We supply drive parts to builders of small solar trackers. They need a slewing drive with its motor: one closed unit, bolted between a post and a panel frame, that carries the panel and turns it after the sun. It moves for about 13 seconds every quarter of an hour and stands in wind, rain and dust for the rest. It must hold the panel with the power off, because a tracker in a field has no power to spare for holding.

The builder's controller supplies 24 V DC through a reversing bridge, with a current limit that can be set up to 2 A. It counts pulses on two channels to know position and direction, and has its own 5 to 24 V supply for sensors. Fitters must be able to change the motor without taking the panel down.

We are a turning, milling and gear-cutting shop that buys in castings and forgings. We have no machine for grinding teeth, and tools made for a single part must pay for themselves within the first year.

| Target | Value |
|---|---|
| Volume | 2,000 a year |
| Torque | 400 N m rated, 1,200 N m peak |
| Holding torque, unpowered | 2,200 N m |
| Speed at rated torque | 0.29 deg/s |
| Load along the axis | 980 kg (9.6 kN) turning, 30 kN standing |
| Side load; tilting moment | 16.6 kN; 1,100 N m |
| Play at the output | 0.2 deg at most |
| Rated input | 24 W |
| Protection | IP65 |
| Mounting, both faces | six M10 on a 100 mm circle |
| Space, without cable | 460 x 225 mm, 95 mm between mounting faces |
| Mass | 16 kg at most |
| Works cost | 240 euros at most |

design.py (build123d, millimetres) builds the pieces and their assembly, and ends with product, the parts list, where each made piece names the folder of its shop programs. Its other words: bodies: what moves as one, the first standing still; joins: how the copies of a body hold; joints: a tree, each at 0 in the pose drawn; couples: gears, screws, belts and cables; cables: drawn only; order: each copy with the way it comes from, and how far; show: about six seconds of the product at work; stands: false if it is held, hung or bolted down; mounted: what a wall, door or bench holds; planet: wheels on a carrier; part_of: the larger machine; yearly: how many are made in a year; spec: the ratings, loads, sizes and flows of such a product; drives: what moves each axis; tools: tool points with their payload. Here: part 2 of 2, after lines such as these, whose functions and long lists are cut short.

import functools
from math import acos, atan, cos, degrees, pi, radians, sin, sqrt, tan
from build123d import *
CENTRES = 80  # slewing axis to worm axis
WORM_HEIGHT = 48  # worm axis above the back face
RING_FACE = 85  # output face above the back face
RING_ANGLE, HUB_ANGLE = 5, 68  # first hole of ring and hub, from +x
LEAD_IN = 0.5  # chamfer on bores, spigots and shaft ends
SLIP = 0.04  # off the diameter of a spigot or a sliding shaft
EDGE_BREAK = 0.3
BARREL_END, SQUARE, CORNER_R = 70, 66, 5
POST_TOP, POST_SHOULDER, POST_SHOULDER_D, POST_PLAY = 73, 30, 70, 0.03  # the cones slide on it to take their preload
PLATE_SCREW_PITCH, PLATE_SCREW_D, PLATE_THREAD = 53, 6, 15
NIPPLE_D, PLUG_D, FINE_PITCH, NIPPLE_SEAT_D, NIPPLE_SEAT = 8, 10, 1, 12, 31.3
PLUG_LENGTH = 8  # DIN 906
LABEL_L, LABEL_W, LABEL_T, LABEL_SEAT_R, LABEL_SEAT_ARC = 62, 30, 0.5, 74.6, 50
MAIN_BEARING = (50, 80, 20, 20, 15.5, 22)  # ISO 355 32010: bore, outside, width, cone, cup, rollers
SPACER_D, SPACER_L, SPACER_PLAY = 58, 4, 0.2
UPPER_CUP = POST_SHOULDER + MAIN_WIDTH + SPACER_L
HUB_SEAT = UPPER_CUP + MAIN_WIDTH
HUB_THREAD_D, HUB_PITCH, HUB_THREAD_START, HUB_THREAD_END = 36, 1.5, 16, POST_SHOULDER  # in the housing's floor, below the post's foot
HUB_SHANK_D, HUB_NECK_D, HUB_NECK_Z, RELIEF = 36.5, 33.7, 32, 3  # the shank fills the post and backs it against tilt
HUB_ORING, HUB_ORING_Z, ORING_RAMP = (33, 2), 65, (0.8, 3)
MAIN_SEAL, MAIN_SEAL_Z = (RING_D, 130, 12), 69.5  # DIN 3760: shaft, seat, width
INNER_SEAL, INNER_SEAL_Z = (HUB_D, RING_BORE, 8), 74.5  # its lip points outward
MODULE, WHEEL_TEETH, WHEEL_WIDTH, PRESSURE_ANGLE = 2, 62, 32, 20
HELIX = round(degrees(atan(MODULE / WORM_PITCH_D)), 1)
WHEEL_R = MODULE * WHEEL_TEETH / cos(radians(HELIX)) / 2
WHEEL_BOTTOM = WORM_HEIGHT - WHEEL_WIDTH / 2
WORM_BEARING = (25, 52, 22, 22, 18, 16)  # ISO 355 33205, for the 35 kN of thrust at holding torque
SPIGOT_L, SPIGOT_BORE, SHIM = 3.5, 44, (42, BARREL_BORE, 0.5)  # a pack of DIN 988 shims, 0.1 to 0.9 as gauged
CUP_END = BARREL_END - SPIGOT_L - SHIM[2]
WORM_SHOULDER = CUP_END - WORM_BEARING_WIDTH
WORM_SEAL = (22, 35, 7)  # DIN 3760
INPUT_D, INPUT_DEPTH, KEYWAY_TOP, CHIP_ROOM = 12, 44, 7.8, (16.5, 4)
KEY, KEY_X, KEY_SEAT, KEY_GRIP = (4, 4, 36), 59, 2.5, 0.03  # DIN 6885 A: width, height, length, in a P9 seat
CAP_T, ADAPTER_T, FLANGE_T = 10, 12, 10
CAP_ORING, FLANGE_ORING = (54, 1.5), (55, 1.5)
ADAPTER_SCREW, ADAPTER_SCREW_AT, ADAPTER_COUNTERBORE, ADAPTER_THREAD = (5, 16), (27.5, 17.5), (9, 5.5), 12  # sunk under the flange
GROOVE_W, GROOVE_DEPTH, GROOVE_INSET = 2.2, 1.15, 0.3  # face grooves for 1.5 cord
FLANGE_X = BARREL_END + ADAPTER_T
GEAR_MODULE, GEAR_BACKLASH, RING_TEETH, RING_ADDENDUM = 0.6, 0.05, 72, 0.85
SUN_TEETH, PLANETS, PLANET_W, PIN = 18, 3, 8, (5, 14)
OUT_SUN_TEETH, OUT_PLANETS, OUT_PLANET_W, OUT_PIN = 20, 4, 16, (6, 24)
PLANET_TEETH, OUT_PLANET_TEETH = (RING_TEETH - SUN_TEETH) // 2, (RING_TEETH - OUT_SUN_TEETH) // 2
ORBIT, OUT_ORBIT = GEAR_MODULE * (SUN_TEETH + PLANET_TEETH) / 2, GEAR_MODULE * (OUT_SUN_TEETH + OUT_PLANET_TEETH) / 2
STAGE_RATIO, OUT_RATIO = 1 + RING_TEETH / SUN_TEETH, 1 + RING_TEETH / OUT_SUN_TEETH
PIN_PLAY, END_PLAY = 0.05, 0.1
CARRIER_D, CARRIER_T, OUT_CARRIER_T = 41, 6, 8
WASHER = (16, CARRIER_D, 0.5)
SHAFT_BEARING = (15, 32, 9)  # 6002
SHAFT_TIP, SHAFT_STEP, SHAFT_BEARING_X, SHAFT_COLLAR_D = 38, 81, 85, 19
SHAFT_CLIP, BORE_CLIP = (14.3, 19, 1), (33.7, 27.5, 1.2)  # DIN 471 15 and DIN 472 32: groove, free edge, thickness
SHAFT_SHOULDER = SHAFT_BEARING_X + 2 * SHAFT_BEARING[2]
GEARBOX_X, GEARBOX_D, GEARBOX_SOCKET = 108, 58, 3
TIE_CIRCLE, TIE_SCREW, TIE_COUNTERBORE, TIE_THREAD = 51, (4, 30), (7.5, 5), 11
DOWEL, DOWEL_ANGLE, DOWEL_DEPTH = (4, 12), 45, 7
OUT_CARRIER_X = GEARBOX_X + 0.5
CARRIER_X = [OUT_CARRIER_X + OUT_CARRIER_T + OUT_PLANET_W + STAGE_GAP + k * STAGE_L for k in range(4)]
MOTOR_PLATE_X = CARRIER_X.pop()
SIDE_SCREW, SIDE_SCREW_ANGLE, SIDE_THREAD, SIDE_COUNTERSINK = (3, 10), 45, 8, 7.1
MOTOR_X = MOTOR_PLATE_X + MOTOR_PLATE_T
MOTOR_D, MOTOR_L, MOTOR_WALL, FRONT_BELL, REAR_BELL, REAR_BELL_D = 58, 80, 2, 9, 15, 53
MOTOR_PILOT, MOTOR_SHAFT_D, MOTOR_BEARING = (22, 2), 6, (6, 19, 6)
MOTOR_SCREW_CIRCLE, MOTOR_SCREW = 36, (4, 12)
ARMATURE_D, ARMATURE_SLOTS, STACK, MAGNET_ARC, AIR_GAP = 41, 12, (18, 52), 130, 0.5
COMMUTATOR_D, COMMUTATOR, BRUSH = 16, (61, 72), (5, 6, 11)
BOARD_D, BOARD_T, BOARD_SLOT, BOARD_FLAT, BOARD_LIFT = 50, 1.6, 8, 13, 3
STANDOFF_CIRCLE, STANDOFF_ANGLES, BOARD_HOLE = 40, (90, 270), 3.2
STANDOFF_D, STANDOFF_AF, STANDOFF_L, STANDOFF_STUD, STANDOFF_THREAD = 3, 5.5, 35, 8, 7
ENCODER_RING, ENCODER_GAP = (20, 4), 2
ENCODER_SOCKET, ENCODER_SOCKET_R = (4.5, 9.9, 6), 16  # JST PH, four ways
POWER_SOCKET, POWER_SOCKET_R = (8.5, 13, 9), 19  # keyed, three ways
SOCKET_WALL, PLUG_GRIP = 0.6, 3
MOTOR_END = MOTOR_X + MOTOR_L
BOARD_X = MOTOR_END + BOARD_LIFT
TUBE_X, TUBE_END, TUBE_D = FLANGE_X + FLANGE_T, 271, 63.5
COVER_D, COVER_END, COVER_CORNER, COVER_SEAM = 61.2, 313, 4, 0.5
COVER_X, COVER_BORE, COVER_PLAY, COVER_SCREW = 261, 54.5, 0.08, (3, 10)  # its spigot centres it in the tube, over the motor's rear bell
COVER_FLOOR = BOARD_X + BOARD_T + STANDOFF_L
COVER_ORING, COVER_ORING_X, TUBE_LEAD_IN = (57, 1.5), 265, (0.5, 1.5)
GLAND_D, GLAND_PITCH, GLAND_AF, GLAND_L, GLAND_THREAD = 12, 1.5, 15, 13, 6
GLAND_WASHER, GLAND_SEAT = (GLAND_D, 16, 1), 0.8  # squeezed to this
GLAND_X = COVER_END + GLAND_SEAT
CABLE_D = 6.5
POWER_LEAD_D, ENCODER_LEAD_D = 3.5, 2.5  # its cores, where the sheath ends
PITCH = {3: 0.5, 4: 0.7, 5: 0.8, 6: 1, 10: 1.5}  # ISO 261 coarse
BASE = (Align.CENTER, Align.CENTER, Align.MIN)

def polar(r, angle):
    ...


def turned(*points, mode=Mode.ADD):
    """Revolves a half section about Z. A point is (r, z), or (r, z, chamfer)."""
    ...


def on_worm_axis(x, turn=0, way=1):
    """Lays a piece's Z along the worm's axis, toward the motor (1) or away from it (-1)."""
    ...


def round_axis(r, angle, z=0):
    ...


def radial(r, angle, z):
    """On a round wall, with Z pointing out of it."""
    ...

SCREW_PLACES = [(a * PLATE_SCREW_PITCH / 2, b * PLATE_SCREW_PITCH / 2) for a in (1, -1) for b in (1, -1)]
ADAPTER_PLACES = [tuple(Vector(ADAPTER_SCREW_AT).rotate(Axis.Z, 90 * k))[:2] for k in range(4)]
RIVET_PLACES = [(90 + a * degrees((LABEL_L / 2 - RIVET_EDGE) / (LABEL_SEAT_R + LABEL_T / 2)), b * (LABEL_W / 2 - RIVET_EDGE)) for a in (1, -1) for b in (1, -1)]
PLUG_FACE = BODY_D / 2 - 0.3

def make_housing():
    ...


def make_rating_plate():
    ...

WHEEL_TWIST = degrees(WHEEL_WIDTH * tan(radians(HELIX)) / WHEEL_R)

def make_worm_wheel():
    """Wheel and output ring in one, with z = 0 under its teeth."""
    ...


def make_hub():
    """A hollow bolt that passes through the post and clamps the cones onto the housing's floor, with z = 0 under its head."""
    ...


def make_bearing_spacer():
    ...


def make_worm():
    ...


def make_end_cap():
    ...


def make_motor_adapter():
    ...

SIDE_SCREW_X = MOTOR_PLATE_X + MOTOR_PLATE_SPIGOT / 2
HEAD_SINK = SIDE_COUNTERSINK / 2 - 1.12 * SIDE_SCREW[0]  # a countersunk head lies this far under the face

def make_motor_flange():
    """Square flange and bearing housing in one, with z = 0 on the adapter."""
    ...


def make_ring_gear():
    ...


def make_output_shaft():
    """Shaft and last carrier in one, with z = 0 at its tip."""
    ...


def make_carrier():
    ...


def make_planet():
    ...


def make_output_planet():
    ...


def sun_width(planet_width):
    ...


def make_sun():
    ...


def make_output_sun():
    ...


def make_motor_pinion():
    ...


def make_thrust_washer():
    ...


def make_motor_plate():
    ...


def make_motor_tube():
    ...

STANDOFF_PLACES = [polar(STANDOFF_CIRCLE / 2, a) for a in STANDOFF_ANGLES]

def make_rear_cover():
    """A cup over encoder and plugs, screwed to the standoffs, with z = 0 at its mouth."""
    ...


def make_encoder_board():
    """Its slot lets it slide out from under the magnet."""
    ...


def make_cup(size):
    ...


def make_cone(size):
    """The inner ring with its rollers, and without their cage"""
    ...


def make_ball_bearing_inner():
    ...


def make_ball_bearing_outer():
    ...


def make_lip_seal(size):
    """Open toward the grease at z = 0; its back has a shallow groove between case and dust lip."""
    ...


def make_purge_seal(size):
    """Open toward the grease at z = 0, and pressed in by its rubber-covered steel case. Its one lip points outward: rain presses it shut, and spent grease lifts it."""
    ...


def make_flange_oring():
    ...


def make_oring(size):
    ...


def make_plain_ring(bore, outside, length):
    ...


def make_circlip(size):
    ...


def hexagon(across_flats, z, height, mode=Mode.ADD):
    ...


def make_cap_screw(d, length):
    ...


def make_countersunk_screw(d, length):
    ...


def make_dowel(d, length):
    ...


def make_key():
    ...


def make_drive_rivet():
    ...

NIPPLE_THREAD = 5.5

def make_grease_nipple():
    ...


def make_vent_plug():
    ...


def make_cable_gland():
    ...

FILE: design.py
def make_standoff():
    with BuildPart() as standoff:
        hexagon(STANDOFF_AF, 0, STANDOFF_L)
        turned((0, -STANDOFF_STUD), (STANDOFF_D / 2, -STANDOFF_STUD, EDGE_BREAK), (STANDOFF_D / 2, 0), (0, 0))
        with Locations((0, 0, STANDOFF_L)):
            Hole(STANDOFF_D / 2, STANDOFF_THREAD)
    return standoff.part


# ================================================================ Bought: motor, z = 0 on its front face
MOTOR_THREAD, REAR_THREAD = 8, 5
BRUSH_Z = sum(COMMUTATOR) / 2
PINION_X = MOTOR_PLATE_X - sun_width(PLANET_W)
ENCODER_RING_X = BOARD_X + BOARD_T + ENCODER_GAP


def socket(size):
    """A plug's shroud, standing on z = 0, with a keyway in one wall."""
    Box(*size, align=BASE)
    with Locations((0, 0, 1)):
        Box(size[0] - 2 * SOCKET_WALL, size[1] - 2 * SOCKET_WALL, size[2], align=BASE, mode=Mode.SUBTRACT)
        Box(size[0], 2, size[2], align=(Align.MIN, Align.CENTER, Align.MIN), mode=Mode.SUBTRACT)


def make_motor_stator():
    """Can, magnets, end bells, brushes and power socket."""
    r, inner, bell, hole = MOTOR_D / 2, MOTOR_D / 2 - MOTOR_WALL, MOTOR_L - REAR_BELL, MOTOR_SHAFT_D / 2 + 0.05
    boss, pilot = MOTOR_BEARING[1] / 2 + 2, (MOTOR_PILOT[0] - SLIP) / 2
    with BuildPart() as stator:
        turned((hole, -MOTOR_PILOT[1]), (pilot, -MOTOR_PILOT[1], LEAD_IN), (pilot, 0), (r, 0, LEAD_IN), (r, bell), (REAR_BELL_D / 2, bell), (REAR_BELL_D / 2, MOTOR_L, LEAD_IN), (hole, MOTOR_L),
               (hole, MOTOR_L - 7), (boss, MOTOR_L - 7), (boss, MOTOR_L - 6), (inner - 2, MOTOR_L - 6), (inner - 2, bell - 2), (inner, bell - 2), (inner, FRONT_BELL), (hole, FRONT_BELL))
        for pole in (0, 180):
            with BuildSketch(Plane.XZ.rotated((0, 0, pole - MAGNET_ARC / 2))):
                Polygon((ARMATURE_D / 2 + AIR_GAP, STACK[0] - 3), (inner + 0.5, STACK[0] - 3), (inner + 0.5, STACK[1] + 3), (ARMATURE_D / 2 + AIR_GAP, STACK[1] + 3), align=None)
            revolve(axis=Axis.Z, revolution_arc=MAGNET_ARC)
        with Locations((0, 0, BRUSH_Z)), PolarLocations(COMMUTATOR_D / 2, 2):
            Box(BRUSH[2], BRUSH[0], BRUSH[1], align=(Align.MIN, Align.CENTER, Align.CENTER))
            with Locations((3, 0, 0)):
                Box(inner - COMMUTATOR_D / 2 - 4, BRUSH[0] + 3, BRUSH[1] + 3, align=(Align.MIN, Align.CENTER, Align.CENTER))
        with Locations(Rot(X=180)), PolarLocations(MOTOR_SCREW_CIRCLE / 2, 4):
            Hole(MOTOR_SCREW[0] / 2, MOTOR_THREAD)
        with Locations((0, 0, MOTOR_L)):
            with Locations(*STANDOFF_PLACES):
                Hole(STANDOFF_D / 2, REAR_THREAD)
            with Locations((POWER_SOCKET_R, 0)):
                socket(POWER_SOCKET)
    return stator.part


def make_armature():
    """Shaft, slotted stack, winding heads and commutator."""
    shaft, head = MOTOR_SHAFT_D / 2, ARMATURE_D / 2 - 3
    front, rear = PINION_X - MOTOR_X, ENCODER_RING_X + ENCODER_RING[1] - MOTOR_X
    with BuildPart() as armature:
        with BuildSketch(Plane.XY.offset(STACK[0])):
            Circle(ARMATURE_D / 2)
            with PolarLocations(ARMATURE_D / 2, ARMATURE_SLOTS):
                Rectangle(5, 2.5, mode=Mode.SUBTRACT)
        extrude(amount=STACK[1] - STACK[0])
        turned((0, front), (shaft, front, 0.3), (shaft, STACK[0] - 7), (head, STACK[0] - 7, 3),
               (head, STACK[1] + 7, 3), (shaft + 3, STACK[1] + 7), (shaft + 3, COMMUTATOR[0]), (COMMUTATOR_D / 2, COMMUTATOR[0]), (COMMUTATOR_D / 2, COMMUTATOR[1]), (shaft, COMMUTATOR[1]),
               (shaft, rear, 0.3), (0, rear))
    return armature.part


def make_encoder_socket():
    with BuildPart() as part:
        socket(ENCODER_SOCKET)
    return part.part


def make_plug(size):
    """The keyed plug for a socket of that size, with z = 0 on the socket's floor."""
    with BuildPart() as plug:
        Box(size[0] - 2 * SOCKET_WALL - 0.1, size[1] - 2 * SOCKET_WALL - 0.1, size[2] - 1, align=BASE)
        Box(size[0] / 2, 1.9, size[2] - 1, align=(Align.MIN, Align.CENTER, Align.MIN))
        with Locations((0, 0, size[2] - 1)):
            Box(size[0], size[1], PLUG_GRIP, align=BASE)
    return plug.part


# ================================================================ How the gears stand to each other
TOOTH_OFFSET = (RING_ANGLE + WHEEL_TWIST / 2 + 90) % (360 / WHEEL_TEETH)
WORM_TURN = 90 - WHEEL_TEETH * TOOTH_OFFSET
CARRIER_TURN = [(WORM_TURN * OUT_RATIO + 180 / OUT_SUN_TEETH) * STAGE_RATIO ** k % 360 for k in range(4)]
MOTOR_TURN = CARRIER_TURN.pop()
PIN_PLACES = [on_worm_axis(x, turn + 360 * k / PLANETS) * Pos(ORBIT, 0) for x, turn in zip(CARRIER_X, CARRIER_TURN) for k in range(PLANETS)]
OUT_PIN_PLACES = [on_worm_axis(OUT_CARRIER_X, WORM_TURN + 360 * k / OUT_PLANETS) * Pos(OUT_ORBIT, 0) for k in range(OUT_PLANETS)]
PLANET_TURN = [-(turn + 360 * k / PLANETS) * RING_TEETH / PLANET_TEETH for turn in CARRIER_TURN for k in range(PLANETS)]
OUT_PLANET_TURN = [-(WORM_TURN + 360 * k / OUT_PLANETS) * RING_TEETH / OUT_PLANET_TEETH for k in range(OUT_PLANETS)]
CAP_SCREW_L, FLANGE_SCREW_L = 20, 35
PLUG_SEAT = 1

if __name__ == "__main__":
    flip = Rot(X=180)
    main_bearings = [Pos(Z=POST_SHOULDER), Pos(Z=HUB_SEAT) * flip]
    worm_bearings = [on_worm_axis(way * WORM_SHOULDER, way=way) for way in (-1, 1)]
    shaft_bearings = [on_worm_axis(SHAFT_BEARING_X + k * SHAFT_BEARING[2]) for k in range(2)]
    board_posts = [on_worm_axis(MOTOR_END) * Pos(*p) for p in STANDOFF_PLACES]
    encoder_socket = on_worm_axis(BOARD_X + BOARD_T, 180) * Pos(ENCODER_SOCKET_R, 0)
    main_cup, main_cone, worm_cup, worm_cone = make_cup(MAIN_BEARING), make_cone(MAIN_BEARING), make_cup(WORM_BEARING), make_cone(WORM_BEARING)
    planet, output_planet, carrier, sun = make_planet(), make_output_planet(), make_carrier(), make_sun()
    oring_lift = CAP_ORING[1] / 2 - (CAP_ORING[1] - GROOVE_DEPTH) / 2
    assembly = Compound(children=[
        Location() * make_housing(),  # Housing-1
        Pos(Z=WORM_HEIGHT) * make_rating_plate(),  # Rating plate-1
        *[radial(LABEL_SEAT_R + LABEL_T, a, WORM_HEIGHT + z) * make_drive_rivet() for a, z in RIVET_PLACES],  # Drive rivet
        radial(CENTRES + NIPPLE_SEAT, -90, WORM_HEIGHT) * make_grease_nipple(),  # Grease nipple-1
        radial(PLUG_FACE, 180, WORM_HEIGHT) * make_vent_plug(),  # Vent plug-1
        Location((0, 0, WHEEL_BOTTOM), RING_ANGLE) * make_worm_wheel(),  # Worm wheel-1
        *[place * main_cup for place in main_bearings],  # Main bearing cup
        *[place * main_cone for place in main_bearings],  # Main bearing cone
        Pos(Z=UPPER_CUP - SPACER_L) * make_bearing_spacer(),  # Bearing spacer-1
        Location((0, 0, HUB_SEAT), HUB_ANGLE) * make_hub(),  # Hub-1
        Pos(Z=HUB_ORING_Z) * make_oring(HUB_ORING),  # Hub O-ring-1
        Pos(Z=MAIN_SEAL_Z) * make_lip_seal(MAIN_SEAL),  # Main seal-1
        Pos(Z=INNER_SEAL_Z) * make_purge_seal(INNER_SEAL),  # Inner seal-1
        on_worm_axis(0, WORM_TURN) * make_worm(),  # Worm-1
        *[place * worm_cup for place in worm_bearings],  # Worm bearing cup
        *[place * worm_cone for place in worm_bearings],  # Worm bearing cone
        *[on_worm_axis(way * CUP_END, way=way) * make_plain_ring(SHIM[0], SHIM[1] - 0.2, SHIM[2]) for way in (-1, 1)],  # Shim
        *[on_worm_axis(way * (BARREL_END + oring_lift)) * make_oring(CAP_ORING) for way in (-1, 1)],  # Cap O-ring
        on_worm_axis(-BARREL_END, way=-1) * make_end_cap(),  # End cap-1
        *[on_worm_axis(-BARREL_END - CAP_T, way=-1) * Pos(*p) * make_cap_screw(PLATE_SCREW_D, CAP_SCREW_L) for p in SCREW_PLACES],  # Cap screw
        on_worm_axis(BARREL_END) * make_motor_adapter(),  # Motor adapter-1
        *[on_worm_axis(FLANGE_X - ADAPTER_COUNTERBORE[1]) * Pos(*p) * make_cap_screw(*ADAPTER_SCREW) for p in ADAPTER_PLACES],  # Adapter screw
        on_worm_axis(BARREL_END) * make_lip_seal(WORM_SEAL),  # Worm seal-1
        on_worm_axis(FLANGE_X - oring_lift) * make_flange_oring(),  # Flange O-ring-1
        on_worm_axis(FLANGE_X) * make_motor_flange(),  # Motor flange-1
        *[on_worm_axis(TUBE_X) * Pos(*p) * make_cap_screw(PLATE_SCREW_D, FLANGE_SCREW_L) for p in SCREW_PLACES],  # Flange screw
        *[place * make_ball_bearing_outer() for place in shaft_bearings],  # Shaft bearing outer
        *[place * make_ball_bearing_inner() for place in shaft_bearings],  # Shaft bearing inner
        on_worm_axis(SHAFT_SHOULDER) * make_circlip(BORE_CLIP),  # Bore circlip-1
        on_worm_axis(SHAFT_BEARING_X - SHAFT_CLIP[2]) * make_circlip(SHAFT_CLIP),  # Shaft circlip-1
        on_worm_axis(SHAFT_TIP, WORM_TURN) * make_output_shaft(),  # Output shaft-1
        on_worm_axis(KEY_X, WORM_TURN) * Pos(INPUT_D / 2 - KEY_SEAT, 0) * make_key(),  # Key-1
        on_worm_axis(GEARBOX_X) * make_ring_gear(),  # Ring gear-1
        *[on_worm_axis(GEARBOX_X - DOWEL[1] / 2) * round_axis(TIE_CIRCLE / 2, DOWEL_ANGLE + a) * make_dowel(*DOWEL) for a in (0, 180)],  # Dowel
        *[on_worm_axis(FLANGE_X + TIE_COUNTERBORE[1], way=-1) * round_axis(TIE_CIRCLE / 2, 90 * k) * make_cap_screw(*TIE_SCREW) for k in range(4)],  # Gearbox screw
        *[place * make_dowel(*OUT_PIN) for place in OUT_PIN_PLACES],  # Output pin
        *[place * Location((0, 0, OUT_CARRIER_T + END_PLAY), turn) * output_planet for place, turn in zip(OUT_PIN_PLACES, OUT_PLANET_TURN)],  # Output planet
        on_worm_axis(CARRIER_X[0] - sun_width(OUT_PLANET_W), CARRIER_TURN[0]) * make_output_sun(),  # Output sun-1
        *[on_worm_axis(x - sun_width(PLANET_W), turn) * sun for x, turn in zip(CARRIER_X[1:], CARRIER_TURN[1:])],  # Sun
        *[on_worm_axis(x, turn) * carrier for x, turn in zip(CARRIER_X, CARRIER_TURN)],  # Carrier
        *[place * make_dowel(*PIN) for place in PIN_PLACES],  # Planet pin
        *[place * Location((0, 0, CARRIER_T + END_PLAY), turn) * planet for place, turn in zip(PIN_PLACES, PLANET_TURN)],  # Planet
        *[on_worm_axis(x - END_PLAY - WASHER[2]) * make_thrust_washer() for x in (*CARRIER_X, MOTOR_PLATE_X)],  # Thrust washer
        on_worm_axis(MOTOR_PLATE_X) * make_motor_plate(),  # Motor plate-1
        *[on_worm_axis(SIDE_SCREW_X) * radial(GEARBOX_D / 2 - HEAD_SINK, SIDE_SCREW_ANGLE + 90 * k, 0) * make_countersunk_screw(*SIDE_SCREW) for k in range(4)],  # Side screw
        *[on_worm_axis(MOTOR_PLATE_X + TIE_COUNTERBORE[1], way=-1) * round_axis(MOTOR_SCREW_CIRCLE / 2, 90 * k) * make_cap_screw(*MOTOR_SCREW) for k in range(4)],  # Motor screw
        on_worm_axis(MOTOR_X) * make_motor_stator(),  # Motor stator-1
        on_worm_axis(MOTOR_X, MOTOR_TURN) * make_armature(),  # Armature-1
        on_worm_axis(PINION_X, MOTOR_TURN) * make_motor_pinion(),  # Motor pinion-1
        *[place * make_plain_ring(BOARD_HOLE, 6, BOARD_LIFT) for place in board_posts],  # Board spacer
        on_worm_axis(BOARD_X) * make_encoder_board(),  # Encoder board-1
        *[place * Pos(Z=BOARD_LIFT + BOARD_T) * make_standoff() for place in board_posts],  # Standoff
        on_worm_axis(ENCODER_RING_X) * make_plain_ring(MOTOR_SHAFT_D + SLIP, *ENCODER_RING),  # Encoder magnet-1
        encoder_socket * make_encoder_socket(),  # Encoder socket-1
        encoder_socket * Pos(Z=PLUG_SEAT) * make_plug(ENCODER_SOCKET),  # Encoder plug-1
        on_worm_axis(MOTOR_END + PLUG_SEAT) * Pos(POWER_SOCKET_R, 0) * make_plug(POWER_SOCKET),  # Motor plug-1
        on_worm_axis(TUBE_X) * make_motor_tube(),  # Motor tube-1
        on_worm_axis(COVER_X) * make_rear_cover(),  # Rear cover-1
        on_worm_axis(COVER_ORING_X) * make_oring(COVER_ORING),  # Cover O-ring-1
        *[on_worm_axis(COVER_END - HEAD_SINK) * Pos(*p) * make_countersunk_screw(*COVER_SCREW) for p in STANDOFF_PLACES],  # Cover screw
        on_worm_axis(COVER_END + (GLAND_SEAT - GLAND_WASHER[2]) / 2) * make_plain_ring(*GLAND_WASHER),  # Gland washer-1
        on_worm_axis(GLAND_X) * make_cable_gland(),  # Cable gland-1
    ])


# ================================================================ Product
def copies(name, count, first=1):
    return [f"{name}-{k}" for k in range(first, first + count)]


def made(folder, material, finish):
    return {"folder": folder, "material": material, "finish": finish}


def bought(name, material, finish, grams, **more):
    return {"bought": name, "material": material, "finish": finish, "grams": grams, **more}


def thread(male, d, pitch, start, end, at=(0, 0)):
    return {"male": male, "d": d, "pitch": pitch, "from": [*at, start], "to": [*at, end]}


def hinge(name, on, at):
    return {"name": name, "type": "hinge", "on": on, "moves": name, "at": list(at.position), "axis": [1, 0, 0]}


def cable(d, *points):
    """A point is its x, its offsets from the worm's axis, and the cable's direction there."""
    return {"d": d, "finish": "black rubber", "through": [["frame", [x, y - CENTRES, z + WORM_HEIGHT], list(way)] for x, y, z, way in points]}


def lead(d, x, z):
    """Cores from their plug into the cable's sheath."""
    into = (CABLE_D - d) / 2 * z / abs(z)
    return cable(d, (x, 0, z, REAR), (COVER_FLOOR, 0, into, REAR), (GLAND_X + GLAND_L, 0, into, REAR))


UP, DOWN, REAR, FRONT = [0, 0, 1], [0, 0, -1], [1, 0, 0], [-1, 0, 0]
STAGES = ["third carrier", "second carrier", "first carrier", "rotor"]
SUNS = ["Output sun-1", "Sun-1", "Sun-2", "Motor pinion-1"]
MOTOR = "brushed permanent-magnet DC motor 58 mm, 24 V 15 W, 0.082 N m at 1725 rpm and 1 A, stall 0.29 N m at 3.2 A, sealed bearings, with rear shaft"
MAIN, THRUST = "tapered roller bearing 32010 (50 x 80 x 20)", "tapered roller bearing 33205 (25 x 52 x 22)"


def put(names, way, travel, **more):
    return {"put": [names] if isinstance(names, str) else names, "from": list(way), "travel": travel, **more}


def first(name):
    return {"put": [name]}


def outward(place):
    return [round(v, 6) for v in place.z_axis.direction]


product = {
    "name": "Enclosed worm slewing drive, 3 inch, with 24 V planetary gearmotor",
    "yearly": 2000,
    "part_of": "solar tracker",
    "stands": False,
    "mounted": ["Housing-1"],
    "pieces": {
        "Housing": {**made("housing", "ductile iron", "#b9bfc0 paint"), "threads": [thread(False, HUB_THREAD_D, HUB_PITCH, HUB_THREAD_END, HUB_THREAD_START)]},
        "Rating plate": made("rating_plate", "aluminium 5052-H32", "aluminium"),
        "Worm wheel": made("worm_wheel", "steel C45", "blackened steel"),  # C45 in place of 50Mn
        "Hub": {**made("hub", "steel C45", "zinc steel"), "threads": [thread(True, HUB_THREAD_D, HUB_PITCH, HUB_NECK_Z - HUB_SEAT, HUB_THREAD_START - HUB_SEAT)]},
        "Bearing spacer": made("bearing_spacer", "steel C45", "steel"),
        "Worm": made("worm", "alloy steel 42CrMo4", "steel"),
        "End cap": made("end_cap", "steel C45", "#333335 paint"),
        "Motor adapter": made("motor_adapter", "steel C45", "#333335 paint"),
        "Motor flange": made("motor_flange", "aluminium 6061-T6", "aluminium"),
        "Ring gear": made("ring_gear", "alloy steel 42CrMo4", "steel"),
        "Output shaft": made("output_shaft", "alloy steel 42CrMo4", "steel"),
        "Output planet": made("output_planet", "case-hardening steel 16MnCr5", "steel"),
        "Output sun": made("output_sun", "case-hardening steel 16MnCr5", "steel"),
        "Sun": made("sun", "case-hardening steel 16MnCr5", "steel"),
        "Motor pinion": made("motor_pinion", "case-hardening steel 16MnCr5", "steel"),
        "Planet": made("planet", "sintered steel", "steel"),
        "Carrier": made("carrier", "alloy steel 42CrMo4", "steel"),
        "Thrust washer": made("thrust_washer", "spring steel", "steel"),
        "Motor plate": made("motor_plate", "aluminium 6061-T6", "aluminium"),
        "Motor tube": made("motor_tube", "aluminium 6061-T6", "#262626 paint"),
        "Rear cover": {**made("rear_cover", "aluminium 6061-T6", "#262626 paint"), "threads": [thread(False, GLAND_D, GLAND_PITCH, COVER_END - COVER_X, COVER_FLOOR - COVER_X)]},
        "Encoder board": made("encoder_board", "FR4", "green"),
        "Main bearing cup": bought(MAIN, "steel", "steel", 130),
        "Main bearing cone": bought(MAIN, "steel", "steel", 240),
        "Worm bearing cup": bought(THRUST, "steel", "steel", 75),
        "Worm bearing cone": bought(THRUST, "steel", "steel", 145),
        "Shaft bearing outer": {"bought": "BEARING 6002"},  # sealed, 2RS
        "Shaft bearing inner": {"bought": "BEARING 6002"},
        "Main seal": bought("rotary shaft seal DIN 3760 AS 115 x 130 x 12, HNBR", "rubber NBR", "black rubber", 50),  # NBR stands for HNBR
        "Inner seal": bought("grease-purging pivot seal 65 x 80 x 8, lip outward, lifts at 0.2 bar, HNBR", "rubber NBR", "black rubber", 20),  # NBR stands for HNBR
        "Worm seal": bought("rotary shaft seal DIN 3760 AS 22 x 35 x 7, NBR", "rubber NBR", "black rubber", 6),
        "Hub O-ring": {"bought": "ORING 33x2"},
        "Cap O-ring": {"bought": "ORING 54x1.5"},
        "Flange O-ring": bought("O-ring 55 x 1.5, NBR 70", "rubber NBR", "black rubber", 0.4),
        "Cover O-ring": {"bought": "ORING 57x1.5"},
        "Shim": bought("shim pack DIN 988 42 x 52 x 0.5, made up to gauge in steps of 0.05 from rings of 0.1, 0.15, 0.2 and 0.5", "steel", "steel", 3),
        "Bore circlip": bought("circlip DIN 472 32 x 1.2", "spring steel", "blackened steel", 2.2, flexible=True),
        "Shaft circlip": bought("circlip DIN 471 15 x 1", "spring steel", "blackened steel", 0.7, flexible=True),
        "Key": bought("parallel key DIN 6885 A 4 x 4 x 36, C45", "steel", "steel", 4.4),
        "Dowel": {"bought": "ISO2338 4x12"},
        "Output pin": bought("hardened dowel pin ISO 8734 6 m6 x 24", "bearing steel 100Cr6", "steel", 5.3),
        "Planet pin": bought("hardened dowel pin ISO 8734 5 m6 x 14", "bearing steel 100Cr6", "steel", 2.1),
        # The worm's thrust is 35 kN at holding torque. The cap's screws, class 10.9 at 14 N m, clamp with 54 kN, and the adapter's, class 12.9 at 10 N m, with 46 kN.
        # The flange's screws, class 8.8 at 8 N m, add 30 kN to that and press the aluminium with 170 MPa.
        # All screws, the standoffs and the hub go in with thread locker, nipple and plug with sealant.
        "Cap screw": {"bought": f"ISO4762 M6x{CAP_SCREW_L}", "finish": "zinc steel"},

        "Adapter screw": {"bought": "ISO4762 M5x16", "finish": "zinc steel"},  # zinc flake
        "Flange screw": {"bought": f"ISO4762 M6x{FLANGE_SCREW_L}", "finish": "zinc steel"},
        "Gearbox screw": {"bought": "ISO4762 M4x30"},
        "Motor screw": {"bought": "ISO4762 M4x12"},
        "Side screw": {"bought": "ISO10642 M3x10"},
        "Cover screw": bought("countersunk socket sealing screw M3 x 10, A2", "stainless steel", "stainless steel", 0.7,  # drawn without the O-ring under its head
                              threads=[thread(True, COVER_SCREW[0], PITCH[COVER_SCREW[0]], -0.62 * COVER_SCREW[0], -COVER_SCREW[1])]),
        "Standoff": bought("hexagon standoff M3 x 35, male 8 and female", "steel", "zinc steel", 7, threads=[
            thread(True, STANDOFF_D, PITCH[STANDOFF_D], 0, -STANDOFF_STUD), thread(False, STANDOFF_D, PITCH[STANDOFF_D], STANDOFF_L, STANDOFF_L - STANDOFF_THREAD)]),
        "Board spacer": bought("spacer 3.2 x 6 x 3", "brass", "brass", 0.5),
        "Drive rivet": bought("grooved drive rivet ISO 8746 2 x 3", "stainless steel", "stainless steel", 0.15),
        "Grease nipple": bought("grease nipple DIN 71412 A M8 x 1", "steel", "zinc steel", 5, threads=[thread(True, NIPPLE_D, FINE_PITCH, 0, -NIPPLE_THREAD)]),
        "Vent plug": bought("socket pipe plug DIN 906 M10 x 1", "steel", "zinc steel", 3, threads=[thread(True, PLUG_D, FINE_PITCH, 0, -PLUG_LENGTH)]),
        "Cable gland": bought("cable gland M12 x 1.5 IP68, nickel-plated brass, clamps 3 to 6.5", "brass", "chrome", 14, threads=[thread(True, GLAND_D, GLAND_PITCH, 0, -GLAND_THREAD)]),
        "Gland washer": bought("sealing washer M12, 12 x 16 x 1, EPDM", "rubber EPDM", "black rubber", 0.1),
        "Motor stator": bought(MOTOR, "steel", "zinc steel", 600, threads=[
            *[thread(False, MOTOR_SCREW[0], PITCH[MOTOR_SCREW[0]], 0, MOTOR_THREAD, polar(MOTOR_SCREW_CIRCLE / 2, 90 * k)) for k in range(4)],
            *[thread(False, STANDOFF_D, PITCH[STANDOFF_D], MOTOR_L, MOTOR_L - REAR_THREAD, p) for p in STANDOFF_PLACES]]),
        "Armature": bought(MOTOR, "steel", "copper", 380),
        "Encoder magnet": bought("four-pole ferrite encoder ring magnet 20 x 6 x 4", "ferrite", "dark grey plastic", 5),
        "Encoder socket": bought("socket JST B4B-PH-K, 4 ways, keyed", "PA6", "white plastic", 0.3),
        "Encoder plug": bought("plug JST PHR-4, 4 ways, keyed, 2 A", "PA6", "white plastic", 0.3),
        "Motor plug": bought("plug JST VHR-3N, 3 ways, keyed, 10 A", "PA6", "white plastic", 1),
    },
    "bodies": {
        "frame": ["Housing-1"],
        "ring": ["Worm wheel-1", *copies("Main bearing cup", 2), "Inner seal-1"],
        "worm": ["Worm-1", *copies("Worm bearing cone", 2), "Key-1", "Output shaft-1", "Shaft circlip-1", *copies("Shaft bearing inner", 2), *copies("Output pin", OUT_PLANETS)],
        **{STAGES[k]: [f"Carrier-{k + 1}", SUNS[k], *copies("Planet pin", PLANETS, PLANETS * k + 1)] for k in range(3)},
        "rotor": ["Armature-1", "Motor pinion-1", "Encoder magnet-1"],
        **{f"output planet {k + 1}": [f"Output planet-{k + 1}"] for k in range(OUT_PLANETS)},
        **{f"planet {k + 1}": [f"Planet-{k + 1}"] for k in range(3 * PLANETS)},
    },
    "joins": [
        *[[rivet, "Housing-1", "press"] for rivet in copies("Drive rivet", 4)],
        *[[cup, "Worm wheel-1", "press"] for cup in copies("Main bearing cup", 2)],
        *[[cone, "Worm-1", "press"] for cone in copies("Worm bearing cone", 2)],
        ["Main seal-1", "Housing-1", "press"], ["Inner seal-1", "Worm wheel-1", "press"], ["Worm seal-1", "Motor adapter-1", "press"],
        *[[race, "Output shaft-1", "press"] for race in copies("Shaft bearing inner", 2)],
        ["Key-1", "Output shaft-1", "press"],
        # Dowels, pins and suns are a light press only; their neighbours shut them in along the axis, and the suns drive by their flats.
        *[[dowel, "Motor flange-1", "press"] for dowel in copies("Dowel", 2)],
        *[[pin, "Output shaft-1", "press"] for pin in copies("Output pin", OUT_PLANETS)],
        *[[f"Planet pin-{k + 1}", f"Carrier-{k // PLANETS + 1}", "press"] for k in range(3 * PLANETS)],
        *[[SUNS[k], f"Carrier-{k + 1}", "press"] for k in range(3)],
        ["Motor pinion-1", "Armature-1", "press"], ["Encoder magnet-1", "Armature-1", "glue"],
        ["Encoder socket-1", "Encoder board-1", "solder"],
        ["Encoder plug-1", "Encoder socket-1", "press"], ["Motor plug-1", "Motor stator-1", "press"],  # held by their contacts and a friction lock, and pulled by hand
        ["Motor tube-1", "Motor flange-1", "glue"],
    ],
    "joints": [
        {"name": "slew", "type": "hinge", "on": "frame", "moves": "ring", "at": [0, 0, WORM_HEIGHT], "axis": UP},
        hinge("worm", "frame", on_worm_axis(0)),
        *[hinge(name, "frame", on_worm_axis(x + CARRIER_T / 2)) for name, x in zip(STAGES, CARRIER_X)],
        hinge("rotor", "frame", on_worm_axis(MOTOR_X)),
        *[hinge(f"output planet {k + 1}", "worm", place * Pos(Z=OUT_CARRIER_T + OUT_PLANET_W / 2)) for k, place in enumerate(OUT_PIN_PLACES)],
        *[hinge(f"planet {k + 1}", STAGES[k // PLANETS], place * Pos(Z=CARRIER_T + PLANET_W / 2)) for k, place in enumerate(PIN_PLACES)],
    ],
    "couples": [
        {"follows": "worm", "drive": "slew", "ratio": -WHEEL_TEETH, "between": ["Worm-1", "Worm wheel-1"]},
        *[{"follows": f"output planet {k + 1}", "drive": "worm", "ratio": -RING_TEETH / OUT_PLANET_TEETH, "between": [f"Output planet-{k + 1}", "Ring gear-1"], "planet": True} for k in range(OUT_PLANETS)],
        {"follows": STAGES[0], "drive": "worm", "ratio": OUT_RATIO, "between": [SUNS[0], "Output planet-1"], "planet": True},
        *[{"follows": f"planet {k + 1}", "drive": STAGES[k // PLANETS], "ratio": -RING_TEETH / PLANET_TEETH, "between": [f"Planet-{k + 1}", "Ring gear-1"], "planet": True} for k in range(3 * PLANETS)],
        *[{"follows": STAGES[k + 1], "drive": STAGES[k], "ratio": STAGE_RATIO, "between": [SUNS[k + 1], f"Planet-{PLANETS * k + 1}"], "planet": True} for k in range(3)],
    ],
    # The motor gives 0.092 N m an ampere above 0.1 A; the gearbox passes on 70% and the worm, which locks itself, 30%.
    # At the rated 1 A that is 33 N m at 3 rpm on the worm and 610 N m at the ring; at the controller's limit of 1.9 A, 66 and 1,230 N m.
    # Its 7.4 ohm winding stalls at 3.2 A: with no limit at all a blocked ring sees 2,150 N m, within its holding torque, and shaft and key stay under their yield.
    "drives": [{"joint": "slew", "by": ["Motor stator-1", "Armature-1"], "rated": 400, "peak": 1200, "speed": 0.29, "brake": False}],
    "tools": [{"on": "Worm wheel-1", "at": [0, 0, RING_FACE], "payload_kg": 980}],  # 9.6 kN along the axis, turning
    # One cable of seven cores comes from the tracker's controller. It is 1 m long, and only its first stretch is drawn
    # Motor rail: 24 V DC, 1 A rated, from the controller's reversing bridge, which its stop switch cuts. The bridge limits the current to 1.9 A,
    #   shuts off after 2 s at that limit and at the ends of travel, and has a 2 A fuse; the rating plate states this.
    #   Three cores of 0.75 mm2: plus and minus through the motor plug to the brushes, earth through it to the motor's can.
    # Sensor rail: 5 to 24 V DC, 12 mA, from the controller's own sensor supply.
    #   Four cores of 0.14 mm2: plus, minus, A and B, from the controller's counter input through the encoder plug to the board.
    "cables": [
        cable(CABLE_D, (COVER_FLOOR, 0, 0, REAR), (GLAND_X + GLAND_L, 0, 0, REAR), (356, 4, -1, (1, 0.35, -0.1)), (380, 16, -4, (1, 0.45, -0.2)), (444, 31, -22, (1, 0.1, -0.25))),
        lead(POWER_LEAD_D, MOTOR_END + POWER_SOCKET[2] + PLUG_GRIP, -POWER_SOCKET_R),
        lead(ENCODER_LEAD_D, BOARD_X + BOARD_T + ENCODER_SOCKET[2] + PLUG_GRIP, ENCODER_SOCKET_R),
    ],
    "order": [
        first("Housing-1"),
        put("Rating plate-1", (0, 1, 0), 20),
        *[put(f"Drive rivet-{k + 1}", outward(radial(1, a, 0)), 10) for k, (a, _) in enumerate(RIVET_PLACES)],
        # Each tapered bearing is packed with grease as it goes in.
        {"group": "worm", "steps": [first("Worm-1"), put("Worm bearing cone-1", FRONT, 30), put("Worm bearing cone-2", REAR, 42)]},
        put("@worm", REAR, 150),
        put("Worm bearing cup-2", REAR, 30),
        put("Shim-2", REAR, 20),  # gauged: with the worm's throat set on the slewing axis, the cup's depth in the barrel less the spigot
        {"group": "adapter", "steps": [first("Motor adapter-1"), put("Worm seal-1", FRONT, 15), put("Cap O-ring-2", FRONT, 10), put("Flange O-ring-1", REAR, 10)]},
        put("@adapter", REAR, 20),
        put(copies("Adapter screw", 4), REAR, 25),  # they hold the worm, and so the load, while the gearmotor is off
        put("Worm bearing cup-1", FRONT, 30),
        put("Shim-1", FRONT, 10),  # gauged: with the rollers seated, the cup's depth less the spigot, plus 0 to 0.05 of preload; the worm then turns with under 1.5 N m
        {"group": "cap", "steps": [first("End cap-1"), put("Cap O-ring-1", REAR, 10)]},
        put("@cap", FRONT, 15),
        put(copies("Cap screw", 4), FRONT, 25),
        {"group": "wheel", "steps": [first("Worm wheel-1"), put("Main bearing cup-1", DOWN, 25), put("Main bearing cup-2", UP, 35)]},
        put("Main bearing cone-1", UP, 60),
        put("Bearing spacer-1", UP, 40),  # ground to the gap gauged between its two cones, seated in the wheel's pressed cups, less 0.03 of preload
        put("@wheel", UP, 60, lead=2 * pi * WHEEL_R / tan(radians(HELIX)), at=[0, 0, 0]),
        put("Main bearing cone-2", UP, 35),
        {"group": "hub", "steps": [first("Hub-1"), put("Hub O-ring-1", DOWN, 60)]},
        put("@hub", UP, 80),  # 400 N m, which clamps cones and spacer with 55 kN
        put("Inner seal-1", UP, 15),  # to depth, with a stepped drift
        put("Main seal-1", UP, 20),
        # The gearbox is built standing on its flange. Pins, washers and teeth take 25 g of lithium EP grease, stage by stage, which the sealed bearings keep in.
        {"group": "gearmotor", "steps": [
            first("Motor flange-1"),
            put(["Shaft bearing outer-1", "Shaft bearing inner-1"], REAR, 30),
            put(["Shaft bearing outer-2", "Shaft bearing inner-2"], REAR, 25),
            put("Bore circlip-1", REAR, 15),
            put(copies("Dowel", 2), REAR, 15),
            {"group": "shaft", "steps": [first("Output shaft-1"), put(copies("Output pin", OUT_PLANETS), REAR, 15)]},
            put("@shaft", REAR, 80),
            put("Shaft circlip-1", FRONT, 52),
            put(copies("Output planet", OUT_PLANETS), REAR, 20),
            put("Ring gear-1", REAR, 35),
            put(copies("Gearbox screw", 4), FRONT, 40),  # class 8.8 at 3 N m, with the joint's faces dry
            # Each stage is made up outside, and let down by the middle of its carrier on a magnet while the output shaft is rocked.
            *[step for k in range(3) for step in (
                put(f"Thrust washer-{k + 1}", REAR, 65),
                {"group": STAGES[k], "steps": [first(f"Carrier-{k + 1}"), put(SUNS[k], FRONT, 10), put(copies("Planet pin", PLANETS, PLANETS * k + 1), REAR, 10),
                                               put(copies("Planet", PLANETS, PLANETS * k + 1), REAR, 12)]},
                put("@" + STAGES[k], REAR, 80))],
            put("Thrust washer-4", REAR, 15),
            {"group": "motor", "steps": [
                {"put": ["Motor stator-1", "Armature-1"]},
                put("Motor plate-1", FRONT, 30),
                put(copies("Motor screw", 4), FRONT, 25),
                put("Motor pinion-1", FRONT, 12),
                put(copies("Board spacer", 2), REAR, 10),
                {"group": "board", "steps": [first("Encoder board-1"), put("Encoder socket-1", REAR, 10)]},
                put("@board", REAR, 15),
                put(copies("Standoff", 2), REAR, 15),
                put("Encoder magnet-1", REAR, 10)]},
            put("@motor", REAR, 25),
            *[put(f"Side screw-{k + 1}", outward(on_worm_axis(0) * radial(1, SIDE_SCREW_ANGLE + 90 * k, 0)), 15) for k in range(4)],
            put("Motor tube-1", REAR, 220),
            put(["Encoder plug-1", "Motor plug-1"], REAR, 15),
            {"group": "cover", "steps": [first("Rear cover-1"), put("Cover O-ring-1", FRONT, 10), put("Gland washer-1", REAR, 10), put("Cable gland-1", REAR, 10)]},
            put("@cover", REAR, 52),
            put(copies("Cover screw", 2), REAR, 15),
            put("Key-1", outward(on_worm_axis(0, WORM_TURN) * radial(1, 0, 0)), 10)]},
        put("@gearmotor", REAR, 50),
        put(copies("Flange screw", 4), REAR, 40),
        put("Grease nipple-1", (0, -1, 0), 10),
        # The plug lets the air out while the housing is first filled. Once it is in, grease from the nipple has one way out: under the wheel,
        # through both main bearings and past the inner seal's lip, which also relieves it when it swells in the sun.
        put("Vent plug-1", FRONT, 10),  # the grease is not drawn
    ],
    "show": [{"move": {"slew": -90}, "seconds": 1.5}, {"move": {"slew": 110}, "seconds": 3.5, "steady": True}, {"move": {"slew": 0}, "seconds": 1.5}],
    "spec": {
        "grams": 12500,
        "volts": 24, "watts": 24, "ip": 65,
        "size": [None, 189, RING_FACE],  # across body and barrel, without the nipple
        "mates": [["Worm wheel-1", "PCD 100"], ["Housing-1", "PCD 100"]],
        "loads": [
            {"joint": "slew", "newton_metres": 2200},  # holding torque
            {"on": "Worm wheel-1", "newtons": 30000, "way": DOWN, "at": [0, 0, RING_FACE]},  # static thrust
            {"on": "Worm wheel-1", "newtons": 16600, "way": [0, 1, 0], "at": [0, 0, RING_FACE]},  # static side load
            {"on": "Worm wheel-1", "newtons": 1100, "way": DOWN, "at": [0, 1000, RING_FACE]},  # tilting moment
        ],
    },
}
